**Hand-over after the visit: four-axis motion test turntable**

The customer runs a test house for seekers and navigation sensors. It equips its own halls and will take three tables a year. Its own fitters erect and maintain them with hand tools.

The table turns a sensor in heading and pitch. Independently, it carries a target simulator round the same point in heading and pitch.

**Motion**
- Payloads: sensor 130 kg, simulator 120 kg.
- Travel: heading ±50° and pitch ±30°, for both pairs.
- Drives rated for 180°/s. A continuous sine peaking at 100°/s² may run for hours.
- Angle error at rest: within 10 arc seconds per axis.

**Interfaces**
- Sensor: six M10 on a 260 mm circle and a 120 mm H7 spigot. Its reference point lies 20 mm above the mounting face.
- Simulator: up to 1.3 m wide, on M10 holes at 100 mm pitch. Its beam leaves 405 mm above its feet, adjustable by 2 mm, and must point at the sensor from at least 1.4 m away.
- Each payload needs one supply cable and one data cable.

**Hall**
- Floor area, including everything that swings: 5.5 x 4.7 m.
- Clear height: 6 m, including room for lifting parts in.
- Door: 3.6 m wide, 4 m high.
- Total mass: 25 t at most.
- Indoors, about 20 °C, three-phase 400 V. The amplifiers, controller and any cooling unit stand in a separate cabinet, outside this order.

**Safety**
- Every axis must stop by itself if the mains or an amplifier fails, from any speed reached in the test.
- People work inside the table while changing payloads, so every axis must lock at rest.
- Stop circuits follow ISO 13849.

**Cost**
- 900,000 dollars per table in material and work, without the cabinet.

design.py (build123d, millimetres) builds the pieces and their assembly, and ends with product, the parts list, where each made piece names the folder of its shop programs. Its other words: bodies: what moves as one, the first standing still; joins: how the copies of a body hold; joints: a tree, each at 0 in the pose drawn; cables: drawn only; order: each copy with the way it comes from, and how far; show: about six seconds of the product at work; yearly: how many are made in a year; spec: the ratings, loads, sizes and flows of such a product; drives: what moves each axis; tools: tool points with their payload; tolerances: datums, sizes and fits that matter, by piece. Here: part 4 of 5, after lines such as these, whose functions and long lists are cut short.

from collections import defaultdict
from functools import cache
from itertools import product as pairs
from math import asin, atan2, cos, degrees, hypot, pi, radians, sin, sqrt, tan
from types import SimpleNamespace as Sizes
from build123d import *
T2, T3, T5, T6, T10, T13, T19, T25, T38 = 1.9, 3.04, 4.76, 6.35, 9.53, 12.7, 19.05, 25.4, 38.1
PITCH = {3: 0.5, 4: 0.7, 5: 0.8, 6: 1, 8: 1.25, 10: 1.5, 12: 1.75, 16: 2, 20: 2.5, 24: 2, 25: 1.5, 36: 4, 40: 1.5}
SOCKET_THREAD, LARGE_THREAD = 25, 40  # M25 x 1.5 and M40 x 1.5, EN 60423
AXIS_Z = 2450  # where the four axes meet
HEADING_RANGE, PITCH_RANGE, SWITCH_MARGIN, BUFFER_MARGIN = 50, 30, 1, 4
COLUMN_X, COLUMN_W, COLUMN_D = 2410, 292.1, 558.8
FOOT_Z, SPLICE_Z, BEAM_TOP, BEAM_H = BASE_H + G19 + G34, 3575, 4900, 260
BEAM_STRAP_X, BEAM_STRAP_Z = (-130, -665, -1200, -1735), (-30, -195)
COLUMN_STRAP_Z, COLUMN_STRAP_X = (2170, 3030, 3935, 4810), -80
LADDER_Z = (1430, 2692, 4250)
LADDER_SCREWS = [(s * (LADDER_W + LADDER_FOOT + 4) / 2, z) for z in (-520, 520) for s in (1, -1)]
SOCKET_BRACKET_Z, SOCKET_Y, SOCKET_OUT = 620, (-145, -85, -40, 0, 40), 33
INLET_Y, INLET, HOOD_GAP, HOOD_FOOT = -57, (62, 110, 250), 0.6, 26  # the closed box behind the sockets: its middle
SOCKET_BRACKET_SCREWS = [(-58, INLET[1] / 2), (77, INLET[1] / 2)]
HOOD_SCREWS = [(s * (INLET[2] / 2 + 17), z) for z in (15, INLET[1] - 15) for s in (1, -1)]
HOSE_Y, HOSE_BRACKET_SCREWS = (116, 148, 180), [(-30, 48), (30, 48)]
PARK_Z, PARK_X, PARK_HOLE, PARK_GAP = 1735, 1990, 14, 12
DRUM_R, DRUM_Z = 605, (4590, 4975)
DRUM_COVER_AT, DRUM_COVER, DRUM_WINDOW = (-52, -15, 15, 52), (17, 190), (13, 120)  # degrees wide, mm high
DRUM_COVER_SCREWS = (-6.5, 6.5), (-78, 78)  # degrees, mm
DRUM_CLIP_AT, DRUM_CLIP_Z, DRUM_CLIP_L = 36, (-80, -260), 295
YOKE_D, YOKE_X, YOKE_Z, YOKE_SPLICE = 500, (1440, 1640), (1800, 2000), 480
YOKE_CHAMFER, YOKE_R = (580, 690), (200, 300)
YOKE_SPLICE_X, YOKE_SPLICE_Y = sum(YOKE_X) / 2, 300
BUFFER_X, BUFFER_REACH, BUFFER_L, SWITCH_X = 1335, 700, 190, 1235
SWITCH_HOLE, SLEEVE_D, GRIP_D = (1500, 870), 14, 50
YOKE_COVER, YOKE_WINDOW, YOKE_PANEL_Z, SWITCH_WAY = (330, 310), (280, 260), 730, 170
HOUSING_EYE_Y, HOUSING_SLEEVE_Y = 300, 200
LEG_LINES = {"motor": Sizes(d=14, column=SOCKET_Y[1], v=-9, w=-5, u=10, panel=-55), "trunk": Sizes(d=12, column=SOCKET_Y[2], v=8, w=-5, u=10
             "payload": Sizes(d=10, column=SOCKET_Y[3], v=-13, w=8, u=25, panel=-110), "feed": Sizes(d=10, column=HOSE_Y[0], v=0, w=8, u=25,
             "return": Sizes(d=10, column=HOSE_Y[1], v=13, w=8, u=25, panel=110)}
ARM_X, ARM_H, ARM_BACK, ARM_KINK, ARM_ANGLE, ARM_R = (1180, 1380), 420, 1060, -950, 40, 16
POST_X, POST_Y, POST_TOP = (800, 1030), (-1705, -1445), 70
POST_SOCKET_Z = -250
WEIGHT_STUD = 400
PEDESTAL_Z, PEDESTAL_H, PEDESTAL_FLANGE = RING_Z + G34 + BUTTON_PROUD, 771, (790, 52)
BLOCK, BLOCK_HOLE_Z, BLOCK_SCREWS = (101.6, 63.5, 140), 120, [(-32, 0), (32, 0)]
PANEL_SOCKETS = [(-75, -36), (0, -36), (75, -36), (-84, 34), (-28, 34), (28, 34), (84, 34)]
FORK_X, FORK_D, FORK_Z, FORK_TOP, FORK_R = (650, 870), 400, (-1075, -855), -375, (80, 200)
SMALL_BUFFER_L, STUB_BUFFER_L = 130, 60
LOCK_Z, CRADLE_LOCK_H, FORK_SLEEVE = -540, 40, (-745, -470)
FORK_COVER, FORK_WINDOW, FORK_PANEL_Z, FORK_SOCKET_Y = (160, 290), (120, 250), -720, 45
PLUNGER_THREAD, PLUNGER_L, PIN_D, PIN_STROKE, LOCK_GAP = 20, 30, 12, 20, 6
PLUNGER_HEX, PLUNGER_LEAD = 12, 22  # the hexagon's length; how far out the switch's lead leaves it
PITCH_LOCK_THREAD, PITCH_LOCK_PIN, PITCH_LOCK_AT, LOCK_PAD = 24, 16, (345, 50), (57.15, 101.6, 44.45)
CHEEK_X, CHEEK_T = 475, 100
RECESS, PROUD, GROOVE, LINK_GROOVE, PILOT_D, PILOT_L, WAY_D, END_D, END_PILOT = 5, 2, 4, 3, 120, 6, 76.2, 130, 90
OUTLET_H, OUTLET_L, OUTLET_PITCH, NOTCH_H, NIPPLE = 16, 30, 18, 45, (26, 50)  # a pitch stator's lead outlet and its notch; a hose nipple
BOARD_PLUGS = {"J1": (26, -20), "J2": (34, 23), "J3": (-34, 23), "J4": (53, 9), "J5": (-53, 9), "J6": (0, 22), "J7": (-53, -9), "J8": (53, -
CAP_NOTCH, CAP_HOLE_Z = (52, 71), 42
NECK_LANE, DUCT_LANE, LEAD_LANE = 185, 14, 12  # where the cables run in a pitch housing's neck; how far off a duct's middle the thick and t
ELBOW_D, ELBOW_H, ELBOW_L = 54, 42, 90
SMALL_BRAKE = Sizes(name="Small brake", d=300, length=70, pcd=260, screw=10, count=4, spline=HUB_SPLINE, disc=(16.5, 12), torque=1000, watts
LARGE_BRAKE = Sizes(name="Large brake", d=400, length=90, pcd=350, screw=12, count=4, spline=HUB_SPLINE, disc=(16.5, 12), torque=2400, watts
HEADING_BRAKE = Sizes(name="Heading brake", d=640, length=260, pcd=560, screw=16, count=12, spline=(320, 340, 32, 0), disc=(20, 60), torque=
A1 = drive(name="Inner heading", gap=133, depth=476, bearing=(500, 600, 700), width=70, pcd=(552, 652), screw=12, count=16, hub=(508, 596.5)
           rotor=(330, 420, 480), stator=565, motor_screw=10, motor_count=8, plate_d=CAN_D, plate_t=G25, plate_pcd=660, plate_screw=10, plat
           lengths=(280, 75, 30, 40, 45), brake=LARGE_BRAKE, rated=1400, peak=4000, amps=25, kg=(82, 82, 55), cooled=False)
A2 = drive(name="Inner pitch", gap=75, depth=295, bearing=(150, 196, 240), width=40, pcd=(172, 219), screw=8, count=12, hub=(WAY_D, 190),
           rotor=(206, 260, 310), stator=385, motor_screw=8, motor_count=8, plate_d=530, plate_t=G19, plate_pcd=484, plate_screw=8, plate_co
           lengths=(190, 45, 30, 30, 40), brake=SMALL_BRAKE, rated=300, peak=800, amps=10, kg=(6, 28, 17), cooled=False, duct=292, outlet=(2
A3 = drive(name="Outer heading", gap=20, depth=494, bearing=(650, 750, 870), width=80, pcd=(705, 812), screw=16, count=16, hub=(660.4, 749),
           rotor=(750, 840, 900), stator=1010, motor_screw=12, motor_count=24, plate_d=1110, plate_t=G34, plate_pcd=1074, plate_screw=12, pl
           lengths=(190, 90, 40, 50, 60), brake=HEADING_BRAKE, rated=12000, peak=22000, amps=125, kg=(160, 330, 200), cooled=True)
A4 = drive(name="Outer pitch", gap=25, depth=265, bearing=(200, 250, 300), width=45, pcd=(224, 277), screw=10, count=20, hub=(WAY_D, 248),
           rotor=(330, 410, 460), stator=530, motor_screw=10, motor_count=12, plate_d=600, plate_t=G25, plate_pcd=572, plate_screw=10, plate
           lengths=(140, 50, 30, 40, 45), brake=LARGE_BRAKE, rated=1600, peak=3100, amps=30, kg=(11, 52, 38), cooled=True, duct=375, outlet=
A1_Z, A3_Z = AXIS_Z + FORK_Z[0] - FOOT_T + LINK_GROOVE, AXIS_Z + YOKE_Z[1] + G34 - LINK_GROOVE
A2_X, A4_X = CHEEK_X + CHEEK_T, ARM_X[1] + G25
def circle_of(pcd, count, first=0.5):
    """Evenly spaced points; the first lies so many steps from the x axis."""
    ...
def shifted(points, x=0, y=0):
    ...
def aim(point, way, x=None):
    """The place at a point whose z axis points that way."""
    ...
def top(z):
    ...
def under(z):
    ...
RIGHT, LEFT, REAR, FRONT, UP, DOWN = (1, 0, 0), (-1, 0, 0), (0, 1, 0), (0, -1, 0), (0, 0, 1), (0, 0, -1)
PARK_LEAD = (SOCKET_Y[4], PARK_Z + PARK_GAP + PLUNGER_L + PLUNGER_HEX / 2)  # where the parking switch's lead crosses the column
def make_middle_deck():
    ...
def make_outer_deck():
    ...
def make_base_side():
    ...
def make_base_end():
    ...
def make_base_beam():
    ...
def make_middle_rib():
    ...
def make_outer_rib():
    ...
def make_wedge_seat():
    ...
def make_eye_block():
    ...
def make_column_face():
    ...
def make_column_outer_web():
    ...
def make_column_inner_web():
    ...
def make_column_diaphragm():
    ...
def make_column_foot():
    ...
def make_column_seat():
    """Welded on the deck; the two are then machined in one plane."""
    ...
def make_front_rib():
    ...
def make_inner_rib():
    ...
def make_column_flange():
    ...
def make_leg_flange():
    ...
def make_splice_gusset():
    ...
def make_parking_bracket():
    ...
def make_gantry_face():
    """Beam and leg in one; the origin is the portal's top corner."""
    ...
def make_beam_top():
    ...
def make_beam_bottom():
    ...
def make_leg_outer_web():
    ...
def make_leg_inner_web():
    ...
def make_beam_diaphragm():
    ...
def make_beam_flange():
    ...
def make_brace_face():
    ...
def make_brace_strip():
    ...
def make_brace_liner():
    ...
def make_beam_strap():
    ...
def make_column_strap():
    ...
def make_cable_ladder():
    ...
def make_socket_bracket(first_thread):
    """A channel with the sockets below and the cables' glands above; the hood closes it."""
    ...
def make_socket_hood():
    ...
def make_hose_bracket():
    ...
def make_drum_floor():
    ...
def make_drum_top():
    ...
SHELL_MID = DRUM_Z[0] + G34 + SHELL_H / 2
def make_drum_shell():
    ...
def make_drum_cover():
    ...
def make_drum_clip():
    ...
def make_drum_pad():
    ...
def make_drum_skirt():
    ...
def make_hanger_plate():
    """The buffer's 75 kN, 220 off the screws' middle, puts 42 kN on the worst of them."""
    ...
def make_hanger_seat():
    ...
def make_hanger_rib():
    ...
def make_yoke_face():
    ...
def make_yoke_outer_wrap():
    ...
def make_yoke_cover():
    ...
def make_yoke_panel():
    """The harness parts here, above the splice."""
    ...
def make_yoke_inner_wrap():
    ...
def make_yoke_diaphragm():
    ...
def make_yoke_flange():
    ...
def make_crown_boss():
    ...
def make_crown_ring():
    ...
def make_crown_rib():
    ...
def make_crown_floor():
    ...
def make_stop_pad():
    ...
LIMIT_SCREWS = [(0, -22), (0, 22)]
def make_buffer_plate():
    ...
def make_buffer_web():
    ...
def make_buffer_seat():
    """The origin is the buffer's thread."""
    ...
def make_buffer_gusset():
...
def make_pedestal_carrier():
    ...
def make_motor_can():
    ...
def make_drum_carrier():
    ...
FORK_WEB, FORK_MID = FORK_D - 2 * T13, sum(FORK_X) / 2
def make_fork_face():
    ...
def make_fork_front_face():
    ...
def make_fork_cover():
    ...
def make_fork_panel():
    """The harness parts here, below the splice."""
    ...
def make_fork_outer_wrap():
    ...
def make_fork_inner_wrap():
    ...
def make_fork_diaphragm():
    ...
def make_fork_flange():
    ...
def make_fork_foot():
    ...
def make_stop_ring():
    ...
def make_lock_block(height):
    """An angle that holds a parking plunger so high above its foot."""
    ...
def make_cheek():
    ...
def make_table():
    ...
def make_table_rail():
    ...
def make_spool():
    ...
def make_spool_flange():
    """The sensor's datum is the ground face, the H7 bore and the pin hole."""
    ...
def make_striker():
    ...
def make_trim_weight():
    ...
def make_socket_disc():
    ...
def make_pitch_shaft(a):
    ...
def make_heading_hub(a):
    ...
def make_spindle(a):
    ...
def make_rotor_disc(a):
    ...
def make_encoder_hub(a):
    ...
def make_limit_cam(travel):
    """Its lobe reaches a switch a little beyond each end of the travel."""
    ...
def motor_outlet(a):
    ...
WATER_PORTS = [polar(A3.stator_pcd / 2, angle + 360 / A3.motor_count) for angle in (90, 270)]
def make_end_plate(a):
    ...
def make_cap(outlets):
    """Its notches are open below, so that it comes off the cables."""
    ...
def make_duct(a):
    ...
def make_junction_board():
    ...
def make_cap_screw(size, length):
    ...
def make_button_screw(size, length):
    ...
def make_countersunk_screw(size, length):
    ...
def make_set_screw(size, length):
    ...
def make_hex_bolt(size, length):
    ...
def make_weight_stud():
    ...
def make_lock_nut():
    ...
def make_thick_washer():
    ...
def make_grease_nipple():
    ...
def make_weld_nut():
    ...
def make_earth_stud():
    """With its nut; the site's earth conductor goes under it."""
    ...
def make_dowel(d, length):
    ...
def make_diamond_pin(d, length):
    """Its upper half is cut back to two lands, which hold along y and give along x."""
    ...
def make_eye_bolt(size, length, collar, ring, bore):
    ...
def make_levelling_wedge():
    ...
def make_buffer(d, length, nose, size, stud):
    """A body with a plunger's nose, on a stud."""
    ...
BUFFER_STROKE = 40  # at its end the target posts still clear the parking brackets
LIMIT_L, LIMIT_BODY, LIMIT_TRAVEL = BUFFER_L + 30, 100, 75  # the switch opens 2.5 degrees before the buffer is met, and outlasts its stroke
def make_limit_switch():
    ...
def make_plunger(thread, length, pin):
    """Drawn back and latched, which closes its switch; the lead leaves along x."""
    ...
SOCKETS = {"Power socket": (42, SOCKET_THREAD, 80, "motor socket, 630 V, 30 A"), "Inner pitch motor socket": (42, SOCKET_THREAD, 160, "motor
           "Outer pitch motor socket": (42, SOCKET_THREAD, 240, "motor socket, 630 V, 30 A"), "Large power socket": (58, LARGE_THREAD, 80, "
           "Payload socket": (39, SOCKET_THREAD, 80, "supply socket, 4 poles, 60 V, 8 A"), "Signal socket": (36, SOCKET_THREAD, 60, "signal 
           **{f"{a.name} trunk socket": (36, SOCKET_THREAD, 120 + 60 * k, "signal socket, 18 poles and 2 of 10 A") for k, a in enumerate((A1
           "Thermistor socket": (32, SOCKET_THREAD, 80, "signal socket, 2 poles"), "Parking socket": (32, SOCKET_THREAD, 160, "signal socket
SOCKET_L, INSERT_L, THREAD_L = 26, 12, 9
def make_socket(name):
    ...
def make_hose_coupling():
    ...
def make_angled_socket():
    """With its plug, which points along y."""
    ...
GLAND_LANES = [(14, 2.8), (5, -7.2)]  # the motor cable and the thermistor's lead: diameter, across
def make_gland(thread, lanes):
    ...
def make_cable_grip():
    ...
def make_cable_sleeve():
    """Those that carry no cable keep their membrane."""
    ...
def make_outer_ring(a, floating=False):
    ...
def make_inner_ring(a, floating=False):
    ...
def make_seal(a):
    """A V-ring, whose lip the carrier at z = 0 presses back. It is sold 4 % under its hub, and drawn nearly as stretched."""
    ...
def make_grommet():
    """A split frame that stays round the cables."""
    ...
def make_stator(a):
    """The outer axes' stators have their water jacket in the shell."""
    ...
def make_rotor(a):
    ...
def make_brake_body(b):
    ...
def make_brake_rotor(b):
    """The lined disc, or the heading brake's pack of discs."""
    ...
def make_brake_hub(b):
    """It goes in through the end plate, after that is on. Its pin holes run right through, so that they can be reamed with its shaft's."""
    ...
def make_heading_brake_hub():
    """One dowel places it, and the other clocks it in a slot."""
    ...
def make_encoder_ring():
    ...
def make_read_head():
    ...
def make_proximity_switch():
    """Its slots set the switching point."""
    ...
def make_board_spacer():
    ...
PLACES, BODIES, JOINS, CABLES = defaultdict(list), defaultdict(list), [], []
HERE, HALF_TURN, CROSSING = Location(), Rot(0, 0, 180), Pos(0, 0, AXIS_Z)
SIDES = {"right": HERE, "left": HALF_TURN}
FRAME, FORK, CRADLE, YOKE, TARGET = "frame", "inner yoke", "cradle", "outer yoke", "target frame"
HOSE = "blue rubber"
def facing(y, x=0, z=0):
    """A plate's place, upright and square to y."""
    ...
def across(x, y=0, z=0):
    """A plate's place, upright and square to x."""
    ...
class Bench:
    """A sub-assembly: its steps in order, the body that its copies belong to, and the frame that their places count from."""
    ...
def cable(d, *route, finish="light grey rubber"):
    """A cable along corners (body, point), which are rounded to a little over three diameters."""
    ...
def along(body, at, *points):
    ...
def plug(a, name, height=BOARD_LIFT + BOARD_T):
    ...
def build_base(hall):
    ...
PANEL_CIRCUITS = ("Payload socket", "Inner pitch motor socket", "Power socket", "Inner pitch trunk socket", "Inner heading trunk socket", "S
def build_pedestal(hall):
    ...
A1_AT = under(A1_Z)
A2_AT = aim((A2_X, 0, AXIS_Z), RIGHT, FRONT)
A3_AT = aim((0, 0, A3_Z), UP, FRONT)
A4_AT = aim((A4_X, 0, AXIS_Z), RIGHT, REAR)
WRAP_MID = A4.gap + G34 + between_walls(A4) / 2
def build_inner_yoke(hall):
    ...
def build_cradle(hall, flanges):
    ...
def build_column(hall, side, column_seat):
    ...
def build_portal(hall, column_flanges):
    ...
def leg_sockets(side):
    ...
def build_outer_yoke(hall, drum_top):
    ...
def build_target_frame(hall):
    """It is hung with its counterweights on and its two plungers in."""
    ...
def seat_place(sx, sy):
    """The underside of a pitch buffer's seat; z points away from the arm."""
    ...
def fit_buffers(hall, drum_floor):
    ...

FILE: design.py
def fit_inlets(column, side):
    """The sockets' backs lie in a closed box, which the cables leave through glands; the water couplings stand beside it."""
    low, high = SOCKET_BRACKET_Z, SOCKET_BRACKET_Z + INLET[1]
    first = ("Large power socket", "Large box gland") if side == "right" else ("Outer heading trunk socket", "Box gland")
    column.put(f"{side.title()} socket bracket", facing(INLET_Y, 0, low), way=RIGHT, travel=100)
    column.screws(8, 16, SOCKET_BRACKET_SCREWS, across(T5, INLET_Y, low), "Button screw")
    for y, (socket, gland) in zip(SOCKET_Y, [first, *[(piece, "Box gland") for piece in leg_sockets(side)[:3]], ("Parking socket", "Lead gland")]):
        column.put(socket, Pos(SOCKET_OUT, y) * under(low), way=DOWN, travel=60)
        column.put(gland, Pos(SOCKET_OUT, y, high), travel=40)
    column.put("Socket hood", Pos(0, INLET_Y, (low + high) / 2), way=RIGHT, travel=100)
    column.screws(6, 12, HOOD_SCREWS, across(T2, INLET_Y, low), "Button screw")
    column.put("Hose bracket", facing(HOSE_Y[1], 0, low), way=RIGHT, travel=100)
    column.screws(8, 16, HOSE_BRACKET_SCREWS, across(T5, HOSE_Y[1], low), "Button screw")
    column.put("Hose coupling", *[Pos(SOCKET_OUT, y) * under(low) for y in HOSE_Y], way=DOWN, travel=60)


def fit_cable_ways(hall):
    for side, turn in SIDES.items():
        column = hall.within(turn * Pos(COLUMN_X, 0, 0))
        fit_inlets(column, side)
        column.put("Cable ladder", *[top(z) for z in LADDER_Z], way=RIGHT, travel=100)
        column.screws(8, 16, [p for z in LADDER_Z for p in shifted(LADDER_SCREWS, y=z)], across(T2), "Button screw")
        column.put("Column strap", *[top(z) for z in COLUMN_STRAP_Z], way=RIGHT, travel=200)
        column.put("Beam strap", *[across(x, 0, BEAM_TOP) for x in BEAM_STRAP_X], travel=300)
        straps = [(COLUMN_STRAP_X, z) for z in COLUMN_STRAP_Z] + [(x, BEAM_TOP + z) for x in BEAM_STRAP_X for z in BEAM_STRAP_Z]
        for s in (1, -1):
            column.screws(10, 25, [(-s * x, z) for x, z in straps], aim((0, s * (COLUMN_D / 2 + T6), 0), (0, s, 0), (-s, 0, 0)))
        for angle in DRUM_COVER_AT:
            sector = hall.within(turn * Rot(0, 0, angle))
            sector.put("Drum cover", top(SHELL_MID), way=REAR, travel=25)
            for beside in DRUM_COVER_SCREWS[0]:
                sector.screws(6, 16, [(0, z) for z in DRUM_COVER_SCREWS[1]], Rot(0, 0, beside) * aim((0, DRUM_R + T3, SHELL_MID), REAR, LEFT), "Button screw")
        for angle in (-DRUM_CLIP_AT, DRUM_CLIP_AT):
            sector = hall.within(turn * Rot(0, 0, angle))
            sector.put("Drum clip", across(0, DRUM_R, DRUM_Z[1]), way=REAR, travel=100)
            sector.screws(10, 20, [(0, z) for z in DRUM_CLIP_Z], aim((0, DRUM_R + T6, DRUM_Z[1]), REAR, LEFT))


def into_cap(a, body, at, lane, lift=0):
    """From a pitch housing's neck through its wall, along the duct and into the cap."""
    return along(body, at, (lane, a.duct + lift, NECK_LANE), (lane, a.duct + lift, a.face + CAP_HOLE_Z + lift))


def to_board(a, body, at, lane, name="J1", height=78, lift=0):
    """From the cap's notch over the encoder to a plug on the board."""
    side = 45 if BOARD_PLUGS[name][0] > 0 else -45
    return along(body, at, (lane, 160, a.face + CAP_HOLE_Z + lift), (side, 30, a.face + height), plug(a, name, height), plug(a, name))


def through_shaft(a, body, moving, at, lane):
    return along(body, at, (lane, 0, a.face + CAP_HOLE_Z), (lane, 0, a.depth - 40)) + along(moving, at, (0, 8, a.depth / 2), (0, 0, 30))


def lay_inner_cables():
    """The runs from the pedestal end at the fork's panels, and each pitch housing's leads plug in there."""
    panel, beam, level = top(PEDESTAL_Z) * PANEL_PLACE, sum(FORK_Z) / 2, FORK_PANEL_Z + T10 / 2

    def from_socket(piece):
        p = PANEL_SOCKETS[PANEL_CIRCUITS.index(piece)]
        return along(FRAME, panel, (*p, T10 - THREAD_L), (*p, -190))

    def up_leg(piece, d, s, front, **finish):
        x, y, height = 11 * s, 9 * front, A1.face + CAP_HOLE_Z - 2 - 7 * front
        cable(d, *from_socket(piece), *along(FRAME, A1_AT, (x, 360 + y, height), (x, y, height), (x, y, A1.depth - 40)),
              *along(FORK, A1_AT, (1.6 * x, 1.6 * y, A1.disc_top - 80), (x, y, 0)),
              *along(FORK, CROSSING, (x, -y, beam), (s * 300, -y, beam), (s * FORK_MID, -front * FORK_SOCKET_Y, beam), (s * FORK_MID, -front * FORK_SOCKET_Y, level - THREAD_L)), **finish)
        return along(FORK, CROSSING, *[(s * FORK_MID, -front * FORK_SOCKET_Y, level + z) for z in (INSERT_L, 150)])

    x, y = motor_outlet(A1)
    for piece, (d, u), drop, colour in zip(("Power socket", "Thermistor socket"), GLAND_LANES, (170, 130), ("orange", "light grey")):
        cable(d, *from_socket(piece), *along(FRAME, A1_AT, (x + u, y, A1.face + drop), (x + u, y, A1.depth + GROOVE)), finish=f"{colour} rubber")
    cable(12, *from_socket("Inner heading trunk socket"), *along(FRAME, A1_AT, (0, 380, A1.face + CAP_HOLE_Z + 18)), *to_board(A1, FRAME, A1_AT, 0, lift=18))
    cable(11, *up_leg("Inner pitch motor socket", 11, 1, 1, finish="orange rubber"),
          *along(FORK, A2_AT, (0, A2.duct + 130, A2.outlet[0]), (0, A2.stator / 2 + OUTLET_H, A2.outlet[0])), finish="orange rubber")
    for piece, d, s, front, lane in (("Signal socket", 10, 1, -1, -DUCT_LANE), ("Payload socket", 10, -1, 1, -DUCT_LANE), ("Inner pitch trunk socket", 12, -1, -1, DUCT_LANE)):
        at = SIDES["right" if s > 0 else "left"] * A2_AT
        route = up_leg(piece, d, s, front) + along(FORK, at, (lane, A2.duct + 130, NECK_LANE)) + into_cap(A2, FORK, at, lane)
        cable(d, *route, *(to_board(A2, FORK, at, lane) if lane > 0 else through_shaft(A2, FORK, CRADLE, at, lane) + along(CRADLE, at, (0, 0, THREAD_L - T6 - CHEEK_T))))

    y, z = LOCK_LEAD_Y, A1.gap - BLOCK_HOLE_Z + PLUNGER_LEAD
    cable(5, *along(FRAME, A1_AT, (0, PLUNGER_HEX / 2 - y, z), (0, -y, A1.gap - 40), (0, -y, A1.gap - 10), (0, -y, A1.face + CAP_HOLE_Z),
                    (DUCT_LANE, -280, A1.face + CAP_HOLE_Z), (DUCT_LANE, -190, A1.face + CAP_HOLE_Z),
                    plug(A1, "J8", CAP_HOLE_Z), plug(A1, "J8")), finish="black rubber")
    x, y, (u, z), at = -A2_X - LOCK_GAP - PLUNGER_L - PLUNGER_HEX / 2, FORK_D / 2 + CRADLE_LOCK_H, FORK_SLEEVE, HALF_TURN * A2_AT
    cable(5, *along(FORK, CROSSING, (x, y, LOCK_Z + PLUNGER_LEAD), (x, y, z), (u, y, z), (u, 40, z)), *along(FORK, at, (0, A2.duct + 70, NECK_LANE)),
          *into_cap(A2, FORK, at, 0, LEAD_LANE), *to_board(A2, FORK, at, 0, "J8", 92, LEAD_LANE), finish="black rubber")


def lay_outer_cables(turn, s):
    """The runs from a column end at the leg's panel, and the pitch housing's leads and hoses plug in there."""
    at, cap, crown, x = turn * A4_AT, A3_Z + A3.face + CAP_HOLE_Z, AXIS_Z + sum(YOKE_Z) / 2, COLUMN_X + SOCKET_OUT
    level, leg, bend = YOKE_PANEL_Z - T10 / 2, YOKE_SPLICE_X - A4_X, sum(YOKE_CHAMFER) / 2

    def over_beam(y, rise=28):
        return along(FRAME, turn, (x, y, SOCKET_BRACKET_Z + THREAD_L), (x, y, BEAM_TOP + rise), (COLUMN_X - 150, y, BEAM_TOP + 12), (900, y, BEAM_TOP + 12))

    def down_leg(name, **finish):
        line = LEG_LINES[name]
        u, v, w = line.u, line.v, line.w
        cable(line.d, *over_beam(line.column), *along(FRAME, turn, (600, line.column / 2, cap - w), (320, v, cap - w), (u, v, cap - w), (u, v, A3_Z + A3.depth - 60)),
              *along(YOKE, turn, (1.15 * u, 1.15 * v, A3_Z + A3.disc_top + 60), (u, v, A3_Z + 60), (u, v, crown + w), (YOKE_SPLICE_X - bend, v, crown + w),
                     (YOKE_SPLICE_X, line.panel, crown - bend), (YOKE_SPLICE_X, line.panel, AXIS_Z + level + THREAD_L)), **finish)
        return along(YOKE, at, (line.panel, level - (SOCKET_L if finish.get("finish") == HOSE else INSERT_L), leg), (line.panel, level - 130, leg))

    if s > 0:
        u, v = motor_outlet(A3)
        cable(22, *over_beam(SOCKET_Y[0], 38), *along(FRAME, A3_AT, (u, v + ELBOW_L + 90, A3.face + ELBOW_H), (u, v + ELBOW_L, A3.face + ELBOW_H)))
        cable(22, *along(FRAME, A3_AT, (u, v, A3.face - 15), (u, v, A3.depth + GROOVE)))
    else:
        cable(12, *over_beam(SOCKET_Y[0]), *along(FRAME, turn, (600, SOCKET_Y[0] / 2, cap + 18)),
              *along(FRAME, A3_AT, (-10, -280, A3.face + CAP_HOLE_Z + 18), plug(A3, "J1", CAP_HOLE_Z + 18), plug(A3, "J1")))
    (u, v), z = WATER_PORTS[s < 0], A3.depth + GROOVE + NIPPLE[1]
    cable(16, *over_beam(HOSE_Y[2], 32), *along(FRAME, A3_AT, (u, v + s * 200, z + 56), (u, v, z + 56), (u, v, z)), finish=HOSE)
    for k, (name, finish) in enumerate((("motor", "light grey rubber"), ("feed", HOSE), ("return", HOSE)), -1):
        cable(LEG_LINES[name].d, *down_leg(name, finish=finish),
              *along(YOKE, at, *[(k * OUTLET_PITCH, y, A4.outlet[0]) for y in (A4.duct, A4.stator / 2 + OUTLET_H)]), finish=finish)

    def to_duct(lane, lift=0):
        return along(YOKE, at, (lane, A4.duct + 70, NECK_LANE)) + into_cap(A4, YOKE, at, lane, lift)

    cable(12, *down_leg("trunk"), *to_duct(DUCT_LANE), *to_board(A4, YOKE, at, DUCT_LANE))
    arm = [(ARM_MID, 0, 0), (ARM_MID, ARM_KINK + 35, 0), (sum(POST_X) / 2, POST_Y[1] + 140, 0), (sum(POST_X) / 2, sum(POST_Y) / 2, 0),
           (sum(POST_X) / 2, sum(POST_Y) / 2, POST_SOCKET_Z), (POST_X[0] + THREAD_L, sum(POST_Y) / 2, POST_SOCKET_Z)]
    cable(10, *down_leg("payload"), *to_duct(-DUCT_LANE), *through_shaft(A4, YOKE, TARGET, at, -DUCT_LANE), *along(TARGET, CROSSING, *[(s * u, v, w) for u, v, w in arm]))

    u, z = SWITCH_HOLE
    cable(6, *along(YOKE, seat_place(s, -1), (SWITCH_X - BUFFER_X, 0, 0), (SWITCH_X - BUFFER_X, 0, 130)),
          *along(YOKE, CROSSING, (s * u, -YOKE_D / 2 - 60, z), (s * u, -SWITCH_WAY, z), (s * u, -SWITCH_WAY, level - 70), (s * (u + 70), -SWITCH_WAY / 2, level - 150)),
          *to_duct(0, LEAD_LANE), *to_board(A4, YOKE, at, 0, "J7", 92, LEAD_LANE), finish="black rubber")
    y, z = s * PITCH_LOCK_AT[0], A4.gap + T38 + PLUNGER_HEX / 2
    cable(5, *along(YOKE, at, (y, PITCH_LOCK_AT[1] + PLUNGER_LEAD, z), (y, HOUSING_SLEEVE_Y, z), (y, HOUSING_SLEEVE_Y, WRAP_MID), (s * 230, HOUSING_SLEEVE_Y, WRAP_MID),
                    (s * 150, A4.duct - 40, NECK_LANE)), *into_cap(A4, YOKE, at, 0, -LEAD_LANE), *to_board(A4, YOKE, at, 0, "J8", 64, -LEAD_LANE), finish="black rubber")
    y, z = PARK_LEAD
    cable(5, *along(FRAME, turn, (PARK_X, PLUNGER_LEAD, z), (PARK_X, y, z), (x, y, z), (x, y, SOCKET_BRACKET_Z + THREAD_L)), finish="black rubber")


def lay_out():
    hall = Bench("hall", FRAME)
    seats = build_base(hall)
    build_pedestal(hall)
    build_cradle(hall, build_inner_yoke(hall))
    drum_floor, drum_top = build_portal(hall, {side: build_column(hall, side, column_seat) for side, column_seat in zip(SIDES, seats)})
    build_outer_yoke(hall, drum_top)
    build_target_frame(hall)
    fit_buffers(hall, drum_floor)
    fit_cable_ways(hall)
    lay_inner_cables()
    for turn, s in zip(SIDES.values(), (1, -1)):
        lay_outer_cables(turn, s)
    return hall.steps


ORDER = lay_out()

# ---------------------------------------------------------------- materials and bought names

STEEL, SHAFT_STEEL, PLATE_ALLOY, BAR_ALLOY = "mild steel S235", "steel C45", "aluminium 5052-H32", "aluminium 6061-T6"
WHITE, BLACK, BRONZE, BLACKENED = "white paint", "black paint", "#a87b52 paint", "blackened steel"
AXES, HEADINGS, PITCHES = (A1, A2, A3, A4), (A1, A3), (A2, A4)


def each(axes, *pieces):
    return [f"{a.name} {piece}" for a in axes for piece in pieces]


# Pieces that aren't listed here are white painted steel
OTHERWISE = {
    (STEEL, BLACK): ["Parking bracket", "Hanger plate", "Hanger seat", "Hanger rib", "Stop pad", "Stop rib", "Stop seat", "Weight back", "Weight shelf", "Weight web", "Foot ring",
                     "Foot pad", "Stop block", "Heading lock block", "Stop ring", "Spool", "Trim weight", "Inner pitch end plate", "Outer pitch end plate", *each(HEADINGS, "hub")],
    (STEEL, "#2b2729 paint"): ["Counterweight"],
    (STEEL, BRONZE): ["Buffer plate", "Buffer web", "Buffer seat", "Buffer gusset"],
    (STEEL, "zinc steel"): ["Parking bar", "Socket panel", "Socket disc", "Cradle lock block", "Spool flange", "Striker", "Heading cam", "Pitch cam"],
    (STEEL, BLACKENED): ["Target stop", *each(AXES, "rotor disc")],
    (SHAFT_STEEL, BLACKENED): ["Seat button", *each(PITCHES, "shaft"), *each(HEADINGS, "spindle"), *each(AXES, "encoder hub"), "Large brake hub", "Small brake hub"],
    (PLATE_ALLOY, WHITE): ["Frame cover", "Hatch cover", "Hand hole cover", "Fork cover", "Yoke cover", "Heading cap", "Pitch cap"],
    (BAR_ALLOY, BLACK): ["Cheek", "Target plate"],
    (BAR_ALLOY, "dark grey paint"): ["Table"],
    ("aluminium 6063-T6", BLACK): ["Table rail"],
    ("cast iron", WHITE): ["Pedestal"],
    ("cast steel", WHITE): ["Fork foot"],
    ("PA12", "white plastic"): each(PITCHES, "duct"),
    ("FR4", "green plastic"): ["Junction board"],
}
SAME_SHAPE = {"Small brake hub": "Large brake hub"}


def stud(size, length, start=0):
    return [{"male": True, "d": size, "pitch": PITCH[size], "from": [0, 0, start], "to": [0, 0, -length]}]


def threads(size, depth, points):
    return [{"male": False, "d": size, "pitch": PITCH[size], "from": [*p, 0], "to": [*p, depth]} for p in points]


def unit(name, material, finish, kg, **more):
    return {"bought": name, "material": material, "finish": finish, "grams": 1000 * kg, **more}


def drive_units(a):
    size = f"{a.bearing[0]} x {a.bearing[2]} x {a.width}"
    bearings = {a.name: f"crossed roller slewing bearing {size}"} if a.heading else {
        a.name: f"sealed double angular contact ball bearing with mounting holes {size}",
        f"{a.name} floating": f"sealed cylindrical roller bearing with mounting holes {size}, floating 1.5 each way"}
    motor = f"{'water-cooled ' if a.cooled else ''}frameless torque motor {a.stator} mm, 400 V, {a.amps} A peak, {a.rated} N m rated, with thermistor"
    return {**{f"{name} {ring} ring": unit(bearing, "steel", "steel", a.kg[0] * share) for name, bearing in bearings.items() for ring, share in (("outer", 0.55), ("inner", 0.45))},
            f"{a.name} stator": unit(motor, "steel", "copper", a.kg[1], threads=threads(a.motor_screw, -24, circle_of(a.stator_pcd, a.motor_count))),
            f"{a.name} rotor": unit(motor, "steel", "dark grey paint", a.kg[2]),
            f"{a.name} seal": unit(f"V-ring seal {a.hub[1]:.0f}", "rubber NBR", "black rubber", a.hub[1] / 2500)}


def brake_units(b):
    name = f"spring-applied brake {b.torque} N m, 48 V, {b.watts} W, with varistor and release switch"
    return {f"{b.name} body": unit(name, "steel", "dark grey paint", b.kg[0], threads=threads(b.screw, -2 * b.screw - 2, circle_of(b.pcd, b.count))),
            **{f"{b.name} {part}": unit(name, "steel", "steel", kg) for part, kg in zip(("rotor", "hub"), b.kg[1:])}}


def gland_unit(thread, cables):
    return unit(f"cable gland M{thread} x 1.5 for {cables}", "brass", "chrome", thread / 400, threads=stud(thread, THREAD_L))


def plunger_unit(thread, length, pin):
    name = f"indexing plunger M{thread} with rest position and two-pole position switch 24 V, hardened pin {pin}, stroke {PIN_STROKE}"
    return unit(name, "stainless steel", "stainless steel", thread / 100, threads=stud(thread, length))


BOUGHT = {
    **{name: entry for a in AXES for name, entry in {**drive_units(a), **brake_units(a.brake)}.items()},
    **{name: unit(f"{kind}, M{thread} x 1.5, shell {d}, coded {coding} degrees", "zinc", "dark grey paint", d ** 3 / 500000, threads=stud(thread, THREAD_L))
       for name, (d, thread, coding, kind) in SOCKETS.items()},
    "Encoder ring": unit("absolute encoder ring 150 mm, 26 bit", "stainless steel", "stainless steel", 0.8),
    "Read head": unit("absolute encoder read head, BiSS-C, 5 V, 250 mA", "aluminium", "black paint", 0.02),
    "Proximity switch": unit("inductive safety switch 24 V, PL e, two channels for series wiring", "PBT", "yellow plastic", 0.04),
    "Limit switch": unit(f"plunger limit switch 24 V, two positive-opening contacts, travel {LIMIT_TRAVEL}", "zinc", "#d8c010 paint", 0.6, threads=threads(5, 14, LIMIT_SCREWS)),
    "Board spacer": unit("spacer 6 x 3.2 x 8", "brass", "brass", 0.001),
    "Angled socket": unit("keyed angled motor socket with plug M40 x 1.5, 630 V, 150 A", "zinc", "dark grey paint", 1, threads=stud(LARGE_THREAD, 15)),
    "Earth stud": unit("earth terminal stud M8", "brass", "brass", 0.03, threads=stud(8, 12)),
    "Cable gland": gland_unit(SOCKET_THREAD, "two cables"),
    "Box gland": gland_unit(SOCKET_THREAD, "a cable of 9 to 14"),
    "Lead gland": gland_unit(SOCKET_THREAD, "a cable of 5"),
    "Large box gland": gland_unit(LARGE_THREAD, "a cable of 22"),
    "Hose coupling": unit("dry-break water coupling DN 10, bulkhead M25 x 1.5", "brass", "chrome", 0.1, threads=stud(SOCKET_THREAD, THREAD_L)),
    "Grease nipple": unit("DIN71412 grease nipple M6", "steel", "zinc steel", 0.003, threads=stud(6, 5.5)),
    "Cable grip": unit(f"split cable grommet {GRIP_D} for five lines", "rubber EPDM", "black rubber", 0.04),
    "Cable sleeve": unit(f"cable grommet {SLEEVE_D} x 6", "rubber EPDM", "black rubber", 0.003),
    "Buffer": unit(f"hydraulic buffer 110 x {BUFFER_L}, stroke {BUFFER_STROKE}, 1200 J, 36 kN, stud M20", "steel", "#a9c938 paint", 7, threads=stud(20, 70)),
    "Heading buffer": unit(f"hydraulic buffer 110 x {BUFFER_L}, stroke {BUFFER_STROKE}, 2500 J, 75 kN, stud M20", "steel", "#a9c938 paint", 7, threads=stud(20, 70)),
    "Small buffer": unit(f"hydraulic buffer 70 x {SMALL_BUFFER_L}, stroke 25, 100 J, stud M16", "steel", "orange paint", 2, threads=stud(16, 18)),
    "Stub buffer": unit("elastomer buffer 70 x 60, stud M16", "steel", "black paint", 0.6, threads=stud(16, 30)),
    "Parking plunger": plunger_unit(PLUNGER_THREAD, PLUNGER_L, PIN_D),
    "Pitch plunger": plunger_unit(PITCH_LOCK_THREAD, T38, PITCH_LOCK_PIN),
    "Levelling wedge": unit("levelling wedge, 40 kN", "cast iron", "black paint", 30),
    "Lifting eye": unit("lifting eye bolt M36, long shank", "steel", "zinc steel", 4.5, threads=stud(36, 75, -T25)),  # the four lift the base alone
    "Small eye": unit("DIN580 eye bolt M12", "steel", "zinc steel", 0.18, threads=stud(12, 20.5)),  # for lashing; links are lifted in slings
    "Weld nut": unit("DIN929 weld nut M12", "steel", "steel", 0.015, threads=threads(12, 10, [(0, 0)])),
    "Grommet": unit(f"split cable entry grommet {CAP_NOTCH[0]} x {CAP_NOTCH[1]}", "rubber EPDM", "black rubber", 0.02),
    "Thick washer": unit("DIN7349 washer M20", "steel", "zinc steel", 0.07),
    "Target pin": unit("locating pin 20 g6 x 120, hardened and ground, with O-ring", "steel", "steel", 0.3),
    "Weight stud": unit(f"DIN976 threaded rod M20 x {WEIGHT_STUD}", "steel", "zinc steel", 0.83, threads=stud(20, WEIGHT_STUD)),
    "Diamond pin 8x24": unit("diamond dowel pin 8 p6 x 24, hardened and ground", "steel", "steel", 0.0075),
    "Diamond pin 12x24": unit("diamond dowel pin 12 p6 x 24, hardened and ground", "steel", "steel", 0.017),
    "Lock nut": {"bought": "ISO7040 M20"},
}
STANDARDS = {"Cap screw": "ISO4762", "Button screw": "ISO7380", "Countersunk screw": "ISO10642", "Set screw": "ISO4026", "Hex bolt": "ISO4017", "Dowel": "ISO2338"}


def piece_entry(name):
    kind, _, size = name.rpartition(" ")
    if kind in STANDARDS:
        return {"bought": f"{STANDARDS[kind]} {size}", "finish": "steel" if kind in ("Dowel", "Button screw") else BLACKENED}
    material, finish = next((key for key, names in OTHERWISE.items() if name in names), (STEEL, WHITE))
    return BOUGHT.get(name) or {"folder": SAME_SHAPE.get(name, name).lower().replace(" ", "_"), "material": material, "finish": finish}


def copies(name, piece):
    return [place * piece for place in PLACES[name]]


if __name__ == "__main__":
    assembly = Compound(children=[
        *copies("Middle deck", make_middle_deck()),  # Middle deck
        *copies("Outer deck", make_outer_deck()),  # Outer deck
        *copies("Base beam", make_base_beam()),  # Base beam
        *copies("Middle rib", make_middle_rib()),  # Middle rib
        *copies("Outer rib", make_outer_rib()),  # Outer rib
        *copies("Base end", make_base_end()),  # Base end
        *copies("Base side", make_base_side()),  # Base side
        *copies("Eye block", make_eye_block()),  # Eye block
        *copies("Wedge seat", make_wedge_seat()),  # Wedge seat
        *copies("Column seat", make_column_seat()),  # Column seat
        *copies("Foot pad", make_foot_pad()),  # Foot pad
        *copies("Foot ring", make_foot_ring()),  # Foot ring
        *copies("Pedestal", make_pedestal()),  # Pedestal
        *copies("Seat button", make_seat_button()),  # Seat button
        *copies("Stop block", make_stop_block()),  # Stop block
        *copies("Socket panel", make_socket_panel()),  # Socket panel
        *copies("Fork face", make_fork_face()),  # Fork face
        *copies("Fork outer wrap", make_fork_outer_wrap()),  # Fork outer wrap
        *copies("Fork inner wrap", make_fork_inner_wrap()),  # Fork inner wrap
        *copies("Fork diaphragm", make_fork_diaphragm()),  # Fork diaphragm
        *copies("Fork panel", make_fork_panel()),  # Fork panel
        *copies("Fork front face", make_fork_front_face()),  # Fork front face
        *copies("Fork cover", make_fork_cover()),  # Fork cover
        *copies("Fork flange", make_fork_flange()),  # Fork flange
        *copies("Fork foot", make_fork_foot()),  # Fork foot
        *copies("Stop ring", make_stop_ring()),  # Stop ring
        *copies("Cradle lock block", make_lock_block(CRADLE_LOCK_H)),  # Cradle lock block
        *copies("Inner heading hub", make_heading_hub(A1)),  # Inner heading hub
        *copies("Pedestal carrier", make_pedestal_carrier()),  # Pedestal carrier
        *copies("Motor can", make_motor_can()),  # Motor can
        *copies("Inner heading motor wall", make_motor_wall(A1)),  # Inner heading motor wall
        *copies("Heading lock block", make_heading_lock_block()),  # Heading lock block

        *copies("Inner heading rotor disc", make_rotor_disc(A1)),  # Inner heading rotor disc
        *copies("Inner heading spindle", make_spindle(A1)),  # Inner heading spindle
        *copies("Inner heading end plate", make_end_plate(A1)),  # Inner heading end plate
        *copies("Inner heading encoder hub", make_encoder_hub(A1)),  # Inner heading encoder hub
        *copies("Heading cam", make_limit_cam(HEADING_RANGE)),  # Heading cam
        *copies("Junction board", make_junction_board()),  # Junction board
        *copies("Heading cap", make_cap(2)),  # Heading cap
        *copies("Hatch cover", make_hatch_cover()),  # Hatch cover
        *copies("Hand hole cover", make_hand_hole_cover()),  # Hand hole cover
        *copies("Table", make_table()),  # Table
        *copies("Spool", make_spool()),  # Spool
        *copies("Spool flange", make_spool_flange()),  # Spool flange
        *copies("Table rail", make_table_rail()),  # Table rail
        *copies("Cheek", make_cheek()),  # Cheek
        *copies("Socket disc", make_socket_disc()),  # Socket disc
        *copies("Striker", make_striker()),  # Striker
        *copies("Trim weight", make_trim_weight()),  # Trim weight
        *copies("Inner pitch shaft", make_pitch_shaft(A2)),  # Inner pitch shaft
        *copies("Inner pitch bearing wall", make_bearing_wall(A2)),  # Inner pitch bearing wall
        *copies("Housing barrel", make_housing_barrel()),  # Housing barrel
        *copies("Neck plate", make_neck_plate()),  # Neck plate
        *copies("Inner pitch motor wall", make_motor_wall(A2)),  # Inner pitch motor wall
        *copies("Neck flange", make_neck_flange()),  # Neck flange
        *copies("Neck rib", make_neck_rib()),  # Neck rib
        *copies("Stop rib", make_stop_rib()),  # Stop rib
        *copies("Stop seat", make_stop_seat()),  # Stop seat
        *copies("Inner pitch rotor disc", make_rotor_disc(A2)),  # Inner pitch rotor disc
        *copies("Inner pitch end plate", make_end_plate(A2)),  # Inner pitch end plate
        *copies("Pitch cap", make_cap(1)),  # Pitch cap
        *copies("Inner pitch duct", make_duct(A2)),  # Inner pitch duct
        *copies("Inner pitch encoder hub", make_encoder_hub(A2)),  # Inner pitch encoder hub
        *copies("Pitch cam", make_limit_cam(PITCH_RANGE)),  # Pitch cam
        *copies("Column face", make_column_face()),  # Column face
        *copies("Column outer web", make_column_outer_web()),  # Column outer web
        *copies("Column inner web", make_column_inner_web()),  # Column inner web
        *copies("Column diaphragm", make_column_diaphragm()),  # Column diaphragm
        *copies("Column foot", make_column_foot()),  # Column foot
        *copies("Column flange", make_column_flange()),  # Column flange
        *copies("Front rib", make_front_rib()),  # Front rib
        *copies("Inner rib", make_inner_rib()),  # Inner rib
        *copies("Splice gusset", make_splice_gusset()),  # Splice gusset
        *copies("Parking bracket", make_parking_bracket()),  # Parking bracket
        *copies("Drum floor", make_drum_floor()),  # Drum floor
        *copies("Drum shell", make_drum_shell()),  # Drum shell
        *copies("Drum top", make_drum_top()),  # Drum top
        *copies("Drum pad", make_drum_pad()),  # Drum pad
        *copies("Drum skirt", make_drum_skirt()),  # Drum skirt
        *copies("Drum carrier", make_drum_carrier()),  # Drum carrier
        *copies("Gantry face", make_gantry_face()),  # Gantry face
        *copies("Leg outer web", make_leg_outer_web()),  # Leg outer web
        *copies("Leg inner web", make_leg_inner_web()),  # Leg inner web
        *copies("Beam top", make_beam_top()),  # Beam top
        *copies("Beam bottom", make_beam_bottom()),  # Beam bottom
        *copies("Beam diaphragm", make_beam_diaphragm()),  # Beam diaphragm
        *copies("Leg flange", make_leg_flange()),  # Leg flange
        *copies("Beam flange", make_beam_flange()),  # Beam flange
        *copies("Brace face", make_brace_face()),  # Brace face
        *copies("Brace liner", make_brace_liner()),  # Brace liner
        *copies("Brace strip", make_brace_strip()),  # Brace strip
        *copies("Crown boss", make_crown_boss()),  # Crown boss
        *copies("Yoke face", make_yoke_face()),  # Yoke face
        *copies("Yoke outer wrap", make_yoke_outer_wrap()),  # Yoke outer wrap
        *copies("Yoke inner wrap", make_yoke_inner_wrap()),  # Yoke inner wrap
        *copies("Yoke diaphragm", make_yoke_diaphragm()),  # Yoke diaphragm
        *copies("Yoke panel", make_yoke_panel()),  # Yoke panel
        *copies("Yoke cover", make_yoke_cover()),  # Yoke cover
        *copies("Yoke flange", make_yoke_flange()),  # Yoke flange
        *copies("Crown floor", make_crown_floor()),  # Crown floor
        *copies("Crown rib", make_crown_rib()),  # Crown rib
        *copies("Crown ring", make_crown_ring()),  # Crown ring
        *copies("Outer heading hub", make_heading_hub(A3)),  # Outer heading hub
        *copies("Stop pad", make_stop_pad()),  # Stop pad
        *copies("Outer heading rotor disc", make_rotor_disc(A3)),  # Outer heading rotor disc
        *copies("Outer heading spindle", make_spindle(A3)),  # Outer heading spindle
        *copies("Outer heading end plate", make_end_plate(A3)),  # Outer heading end plate
        *copies("Outer heading encoder hub", make_encoder_hub(A3)),  # Outer heading encoder hub
        *copies("Frame back", make_frame_back()),  # Frame back
        *copies("Frame bottom", make_frame_bottom()),  # Frame bottom
        *copies("Frame top", make_frame_top()),  # Frame top
        *copies("Post outer side", make_post_outer_side()),  # Post outer side
        *copies("Post inner side", make_post_inner_side()),  # Post inner side
        *copies("Frame front", make_frame_front()),  # Frame front
        *copies("Post cap", make_post_cap()),  # Post cap
        *copies("Arm plate", make_arm_plate()),  # Arm plate
        *copies("Arm outer web", make_arm_outer_web()),  # Arm outer web
        *copies("Arm inner web", make_arm_inner_web()),  # Arm inner web
        *copies("Arm diaphragm", make_arm_diaphragm()),  # Arm diaphragm
        *copies("Arm tail", make_arm_tail()),  # Arm tail
        *copies("Arm gusset", make_arm_gusset()),  # Arm gusset
        *copies("Arm hub", make_arm_hub()),  # Arm hub
        *copies("Lock pad", make_lock_pad()),  # Lock pad
        *copies("Frame cover", make_frame_cover()),  # Frame cover
        *copies("Target plate", make_target_plate()),  # Target plate
        *copies("Target stop", make_target_stop()),  # Target stop
        *copies("Outer pitch shaft", make_pitch_shaft(A4)),  # Outer pitch shaft
        *copies("Outer pitch bearing wall", make_bearing_wall(A4)),  # Outer pitch bearing wall
        *copies("Housing wrap", make_housing_wrap()),  # Housing wrap
        *copies("Outer pitch motor wall", make_motor_wall(A4)),  # Outer pitch motor wall
        *copies("Housing flange", make_housing_flange()),  # Housing flange
        *copies("Lock lug", make_lock_lug()),  # Lock lug
        *copies("Outer pitch rotor disc", make_rotor_disc(A4)),  # Outer pitch rotor disc
        *copies("Outer pitch end plate", make_end_plate(A4)),  # Outer pitch end plate
        *copies("Outer pitch encoder hub", make_encoder_hub(A4)),  # Outer pitch encoder hub
        *copies("Outer pitch duct", make_duct(A4)),  # Outer pitch duct
        *copies("Parking bar", make_parking_bar()),  # Parking bar
        *copies("Weight back", make_weight_back()),  # Weight back
        *copies("Weight shelf", make_weight_shelf()),  # Weight shelf
        *copies("Weight web", make_weight_web()),  # Weight web
        *copies("Counterweight", make_counterweight()),  # Counterweight
        *copies("Buffer plate", make_buffer_plate()),  # Buffer plate
        *copies("Buffer web", make_buffer_web()),  # Buffer web
        *copies("Buffer seat", make_buffer_seat()),  # Buffer seat
        *copies("Buffer gusset", make_buffer_gusset()),  # Buffer gusset
        *copies("Hanger plate", make_hanger_plate()),  # Hanger plate
        *copies("Hanger seat", make_hanger_seat()),  # Hanger seat
        *copies("Hanger rib", make_hanger_rib()),  # Hanger rib
        *copies("Right socket bracket", make_socket_bracket(LARGE_THREAD)),  # Right socket bracket
        *copies("Cable ladder", make_cable_ladder()),  # Cable ladder
        *copies("Column strap", make_column_strap()),  # Column strap
        *copies("Beam strap", make_beam_strap()),  # Beam strap
        *copies("Drum cover", make_drum_cover()),  # Drum cover
        *copies("Drum clip", make_drum_clip()),  # Drum clip
        *copies("Left socket bracket", make_socket_bracket(SOCKET_THREAD)),  # Left socket bracket
        *copies("Socket hood", make_socket_hood()),  # Socket hood
        *copies("Hose bracket", make_hose_bracket()),  # Hose bracket
        *copies("Levelling wedge", make_levelling_wedge()),  # Levelling wedge
        *copies("Lifting eye", make_eye_bolt(36, 75, 75, 144, 80)),  # Lifting eye
        *copies("Thick washer", make_thick_washer()),  # Thick washer
        *copies("Power socket", make_socket("Power socket")),  # Power socket
        *copies("Inner pitch motor socket", make_socket("Inner pitch motor socket")),  # Inner pitch motor socket
        *copies("Outer pitch motor socket", make_socket("Outer pitch motor socket")),  # Outer pitch motor socket
        *copies("Large power socket", make_socket("Large power socket")),  # Large power socket
        *copies("Payload socket", make_socket("Payload socket")),  # Payload socket
        *copies("Signal socket", make_socket("Signal socket")),  # Signal socket
        *copies("Inner heading trunk socket", make_socket("Inner heading trunk socket")),  # Inner heading trunk socket
        *copies("Inner pitch trunk socket", make_socket("Inner pitch trunk socket")),  # Inner pitch trunk socket
        *copies("Outer heading trunk socket", make_socket("Outer heading trunk socket")),  # Outer heading trunk socket
        *copies("Outer pitch trunk socket", make_socket("Outer pitch trunk socket")),  # Outer pitch trunk socket
        *copies("Thermistor socket", make_socket("Thermistor socket")),  # Thermistor socket
        *copies("Parking socket", make_socket("Parking socket")),  # Parking socket
        *copies("Hose coupling", make_hose_coupling()),  # Hose coupling
        *copies("Grease nipple", make_grease_nipple()),  # Grease nipple
        *copies("Parking plunger", make_plunger(PLUNGER_THREAD, PLUNGER_L, PIN_D)),  # Parking plunger
        *copies("Pitch plunger", make_plunger(PITCH_LOCK_THREAD, T38, PITCH_LOCK_PIN)),  # Pitch plunger
        *copies("Inner heading seal", make_seal(A1)),  # Inner heading seal
        *copies("Inner heading outer ring", make_outer_ring(A1)),  # Inner heading outer ring
        *copies("Inner heading inner ring", make_inner_ring(A1)),  # Inner heading inner ring
        *copies("Stub buffer", make_buffer(70, STUB_BUFFER_L, 12, 16, 30)),  # Stub buffer
        *copies("Inner heading rotor", make_rotor(A1)),  # Inner heading rotor
        *copies("Inner heading stator", make_stator(A1)),  # Inner heading stator
        *copies("Large brake body", make_brake_body(LARGE_BRAKE)),  # Large brake body
        *copies("Large brake rotor", make_brake_rotor(LARGE_BRAKE)),  # Large brake rotor
        *copies("Large brake hub", make_brake_hub(LARGE_BRAKE)),  # Large brake hub
        *copies("Encoder ring", make_encoder_ring()),  # Encoder ring
        *copies("Read head", make_read_head()),  # Read head
        *copies("Proximity switch", make_proximity_switch()),  # Proximity switch
        *copies("Board spacer", make_board_spacer()),  # Board spacer
        *copies("Grommet", make_grommet()),  # Grommet
        *copies("Cable gland", make_gland(SOCKET_THREAD, GLAND_LANES)),  # Cable gland
        *copies("Box gland", make_gland(SOCKET_THREAD, [(14, 0)])),  # Box gland
        *copies("Lead gland", make_gland(SOCKET_THREAD, [(5, 0)])),  # Lead gland
        *copies("Large box gland", make_gland(LARGE_THREAD, [(22, 0)])),  # Large box gland
        *copies("Inner pitch seal", make_seal(A2)),  # Inner pitch seal
        *copies("Small buffer", make_buffer(70, SMALL_BUFFER_L, 30, 16, 18)),  # Small buffer
        *copies("Inner pitch outer ring", make_outer_ring(A2)),  # Inner pitch outer ring
        *copies("Inner pitch inner ring", make_inner_ring(A2)),  # Inner pitch inner ring
        *copies("Inner pitch floating outer ring", make_outer_ring(A2, floating=True)),  # Inner pitch floating outer ring
        *copies("Inner pitch floating inner ring", make_inner_ring(A2, floating=True)),  # Inner pitch floating inner ring
        *copies("Inner pitch rotor", make_rotor(A2)),  # Inner pitch rotor
        *copies("Inner pitch stator", make_stator(A2)),  # Inner pitch stator
        *copies("Small brake body", make_brake_body(SMALL_BRAKE)),  # Small brake body
        *copies("Small brake rotor", make_brake_rotor(SMALL_BRAKE)),  # Small brake rotor
        *copies("Small brake hub", make_brake_hub(SMALL_BRAKE)),  # Small brake hub
        *copies("Heading brake body", make_brake_body(HEADING_BRAKE)),  # Heading brake body
        *copies("Heading brake rotor", make_brake_rotor(HEADING_BRAKE)),  # Heading brake rotor
        *copies("Heading brake hub", make_heading_brake_hub()),  # Heading brake hub
        *copies("Earth stud", make_earth_stud()),  # Earth stud
        *copies("Outer heading outer ring", make_outer_ring(A3)),  # Outer heading outer ring
        *copies("Outer heading inner ring", make_inner_ring(A3)),  # Outer heading inner ring
        *copies("Outer heading seal", make_seal(A3)),  # Outer heading seal
        *copies("Cable grip", make_cable_grip()),  # Cable grip
        *copies("Cable sleeve", make_cable_sleeve()),  # Cable sleeve
        *copies("Small eye", make_eye_bolt(12, 20.5, 30, 54, 30)),  # Small eye
        *copies("Outer heading rotor", make_rotor(A3)),  # Outer heading rotor
        *copies("Outer heading stator", make_stator(A3)),  # Outer heading stator
        *copies("Angled socket", make_angled_socket()),  # Angled socket
        *copies("Weld nut", make_weld_nut()),  # Weld nut
        *copies("Outer pitch seal", make_seal(A4)),  # Outer pitch seal
        *copies("Outer pitch outer ring", make_outer_ring(A4)),  # Outer pitch outer ring
        *copies("Outer pitch inner ring", make_inner_ring(A4)),  # Outer pitch inner ring
        *copies("Outer pitch floating outer ring", make_outer_ring(A4, floating=True)),  # Outer pitch floating outer ring
        *copies("Outer pitch floating inner ring", make_inner_ring(A4, floating=True)),  # Outer pitch floating inner ring
        *copies("Outer pitch rotor", make_rotor(A4)),  # Outer pitch rotor
        *copies("Outer pitch stator", make_stator(A4)),  # Outer pitch stator
        *copies("Weight stud", make_weight_stud()),  # Weight stud
        *copies("Lock nut", make_lock_nut()),  # Lock nut
        *copies("Buffer", make_buffer(110, BUFFER_L, 70, 20, 70)),  # Buffer
        *copies("Heading buffer", make_buffer(110, BUFFER_L, 70, 20, 70)),  # Heading buffer
        *copies("Limit switch", make_limit_switch()),  # Limit switch
        *copies("Button screw M5x12", make_button_screw(5, 12)),  # Button screw M5x12
        *copies("Button screw M6x12", make_button_screw(6, 12)),  # Button screw M6x12
        *copies("Button screw M6x16", make_button_screw(6, 16)),  # Button screw M6x16
        *copies("Button screw M8x16", make_button_screw(8, 16)),  # Button screw M8x16
        *copies("Cap screw M3x16", make_cap_screw(3, 16)),  # Cap screw M3x16
        *copies("Cap screw M4x20", make_cap_screw(4, 20)),  # Cap screw M4x20
        *copies("Cap screw M4x30", make_cap_screw(4, 30)),  # Cap screw M4x30
        *copies("Cap screw M5x35", make_cap_screw(5, 35)),  # Cap screw M5x35
        *copies("Cap screw M8x20", make_cap_screw(8, 20)),  # Cap screw M8x20
        *copies("Cap screw M8x30", make_cap_screw(8, 30)),  # Cap screw M8x30
        *copies("Cap screw M8x40", make_cap_screw(8, 40)),  # Cap screw M8x40
        *copies("Cap screw M8x45", make_cap_screw(8, 45)),  # Cap screw M8x45
        *copies("Cap screw M8x110", make_cap_screw(8, 110)),  # Cap screw M8x110
        *copies("Cap screw M8x140", make_cap_screw(8, 140)),  # Cap screw M8x140
        *copies("Cap screw M8x150", make_cap_screw(8, 150)),  # Cap screw M8x150
        *copies("Cap screw M8x190", make_cap_screw(8, 190)),  # Cap screw M8x190
        *copies("Cap screw M10x20", make_cap_screw(10, 20)),  # Cap screw M10x20
        *copies("Cap screw M10x25", make_cap_screw(10, 25)),  # Cap screw M10x25
        *copies("Cap screw M10x30", make_cap_screw(10, 30)),  # Cap screw M10x30
        *copies("Cap screw M10x35", make_cap_screw(10, 35)),  # Cap screw M10x35
        *copies("Cap screw M10x40", make_cap_screw(10, 40)),  # Cap screw M10x40
        *copies("Cap screw M10x45", make_cap_screw(10, 45)),  # Cap screw M10x45
        *copies("Cap screw M10x50", make_cap_screw(10, 50)),  # Cap screw M10x50
        *copies("Cap screw M10x80", make_cap_screw(10, 80)),  # Cap screw M10x80
        *copies("Cap screw M10x140", make_cap_screw(10, 140)),  # Cap screw M10x140
        *copies("Cap screw M12x30", make_cap_screw(12, 30)),  # Cap screw M12x30
        *copies("Cap screw M12x35", make_cap_screw(12, 35)),  # Cap screw M12x35
        *copies("Cap screw M12x40", make_cap_screw(12, 40)),  # Cap screw M12x40
        *copies("Cap screw M12x45", make_cap_screw(12, 45)),  # Cap screw M12x45
        *copies("Cap screw M12x60", make_cap_screw(12, 60)),  # Cap screw M12x60
        *copies("Cap screw M12x75", make_cap_screw(12, 75)),  # Cap screw M12x75
        *copies("Cap screw M12x130", make_cap_screw(12, 130)),  # Cap screw M12x130
        *copies("Cap screw M12x160", make_cap_screw(12, 160)),  # Cap screw M12x160
        *copies("Cap screw M12x280", make_cap_screw(12, 280)),  # Cap screw M12x280
        *copies("Cap screw M16x50", make_cap_screw(16, 50)),  # Cap screw M16x50
        *copies("Cap screw M16x60", make_cap_screw(16, 60)),  # Cap screw M16x60
        *copies("Cap screw M16x80", make_cap_screw(16, 80)),  # Cap screw M16x80
        *copies("Cap screw M16x90", make_cap_screw(16, 90)),  # Cap screw M16x90
        *copies("Cap screw M16x190", make_cap_screw(16, 190)),  # Cap screw M16x190
        *copies("Cap screw M16x280", make_cap_screw(16, 280)),  # Cap screw M16x280
        *copies("Cap screw M20x55", make_cap_screw(20, 55)),  # Cap screw M20x55
        *copies("Cap screw M20x60", make_cap_screw(20, 60)),  # Cap screw M20x60
        *copies("Cap screw M20x70", make_cap_screw(20, 70)),  # Cap screw M20x70
        *copies("Cap screw M20x75", make_cap_screw(20, 75)),  # Cap screw M20x75
        *copies("Cap screw M20x160", make_cap_screw(20, 160)),  # Cap screw M20x160
        *copies("Countersunk screw M8x30", make_countersunk_screw(8, 30)),  # Countersunk screw M8x30
        *copies("Countersunk screw M8x45", make_countersunk_screw(8, 45)),  # Countersunk screw M8x45
        *copies("Countersunk screw M10x40", make_countersunk_screw(10, 40)),  # Countersunk screw M10x40
        *copies("Countersunk screw M10x45", make_countersunk_screw(10, 45)),  # Countersunk screw M10x45
        *copies("Countersunk screw M12x50", make_countersunk_screw(12, 50)),  # Countersunk screw M12x50
        *copies("Dowel 8x24", make_dowel(8, 24)),  # Dowel 8x24
        *copies("Dowel 10x45", make_dowel(10, 45)),  # Dowel 10x45
        *copies("Dowel 12x24", make_dowel(12, 24)),  # Dowel 12x24
        *copies("Dowel 12x35", make_dowel(12, 35)),  # Dowel 12x35
        *copies("Dowel 12x40", make_dowel(12, 40)),  # Dowel 12x40
        *copies("Dowel 12x45", make_dowel(12, 45)),  # Dowel 12x45
        *copies("Dowel 12x60", make_dowel(12, 60)),  # Dowel 12x60
        *copies("Dowel 16x50", make_dowel(16, 50)),  # Dowel 16x50
        *copies("Dowel 16x55", make_dowel(16, 55)),  # Dowel 16x55
        *copies("Dowel 16x60", make_dowel(16, 60)),  # Dowel 16x60
        *copies("Dowel 16x140", make_dowel(16, 140)),  # Dowel 16x140
        *copies("Dowel 20x70", make_dowel(20, 70)),  # Dowel 20x70
        *copies("Target pin", make_dowel(20, 120)),  # Target pin
        *copies("Diamond pin 8x24", make_diamond_pin(8, 24)),  # Diamond pin 8x24
        *copies("Diamond pin 12x24", make_diamond_pin(12, 24)),  # Diamond pin 12x24
        *copies("Hex bolt M16x70", make_hex_bolt(16, 70)),  # Hex bolt M16x70
        *copies("Hex bolt M16x120", make_hex_bolt(16, 120)),  # Hex bolt M16x120
        *copies("Set screw M10x12", make_set_screw(10, 12)),  # Set screw M10x12
    ])

product = {
    "name": "Motion simulation turntable",
    "yearly": 3,
    "pieces": {name: piece_entry(name) for name in PLACES},
    "bodies": dict(BODIES),
    # Welds are MIG fillets and butts, and each weldment is stress relieved. Then, in one setting on a floor borer, its flanges, seats and pilots are finished and its holes
    # drilled, so that both ends of a pitch axis lie in one line, square to the link's heading face. The right bearing of each pitch axis locates, and the left one floats.
    # At erection the foot pads are ground to bring the inner axes to the height of the outer ones, and the centring screws bring the two headings into line.
    # Screws are grade 8.8, and on the moving links they are set with thread locker. A dowel is listed with the piece that it is driven into, and slides in the other.
    "joins": JOINS,
    # Each of these pairs is centred and screwed together on the bench, and its pin holes are reamed through both; the two are match-marked and stay a pair.
    "tolerances": {"together": [["Inner heading spindle", "Large brake hub"], ["Inner pitch shaft", "Small brake hub"], ["Outer pitch shaft", "Large brake hub"],
                                *[each([a], "rotor disc", "spindle") for a in HEADINGS], each([A1], "motor wall", "end plate")]},
    "joints": [
        {"name": "inner heading", "type": "hinge", "on": FRAME, "moves": FORK, "at": [0, 0, A1_Z - A1.seat - A1.width / 2], "axis": UP, "range": [-HEADING_RANGE, HEADING_RANGE]},
        {"name": "inner pitch", "type": "hinge", "on": FORK, "moves": CRADLE, "at": [A2_X + A2.seat + A2.width / 2, 0, AXIS_Z], "axis": RIGHT, "range": [-PITCH_RANGE, PITCH_RANGE]},
        {"name": "outer heading", "type": "hinge", "on": FRAME, "moves": YOKE, "at": [0, 0, A3_Z + A3.seat + A3.width / 2], "axis": UP, "range": [-HEADING_RANGE, HEADING_RANGE]},
        {"name": "outer pitch", "type": "hinge", "on": YOKE, "moves": TARGET, "at": [A4_X + A4.seat + A4.width / 2, 0, AXIS_Z], "axis": RIGHT, "range": [-PITCH_RANGE, PITCH_RANGE]},
    ],
    # The outer pitch axis has a motor and a brake at each end
    # The speed is what the windings allow at 400 V; within its travel an axis reaches 100 degrees/s at most, and slows at 100 degrees/s2 toward each end.
    # The brakes alone slow the axes faster than that (218, 500, 113 and 103 degrees/s2), so they stop them if an amplifier or an encoder fails. They close within 0.15 s;
    # with no help from the shorted windings the outer heading then brings 1500 J at worst to its 2500 J buffer, and the outer pitch 500 J to its two of 1200 J.
    "drives": [{"joint": a.name.lower(), "by": [f"{a.name} stator-1", f"{a.name} rotor-1"], "rated": a.rated * len(PLACES[f"{a.name} stator"]),
                "peak": a.peak * len(PLACES[f"{a.name} stator"]), "speed": 180, "brake": True} for a in AXES],
    "tools": [{"on": "Spool flange-1", "at": [0, 0, AXIS_Z], "payload_kg": 130}, {"on": "Target plate-1", "at": [0, sum(POST_Y) / 2, AXIS_Z], "payload_kg": 120}],
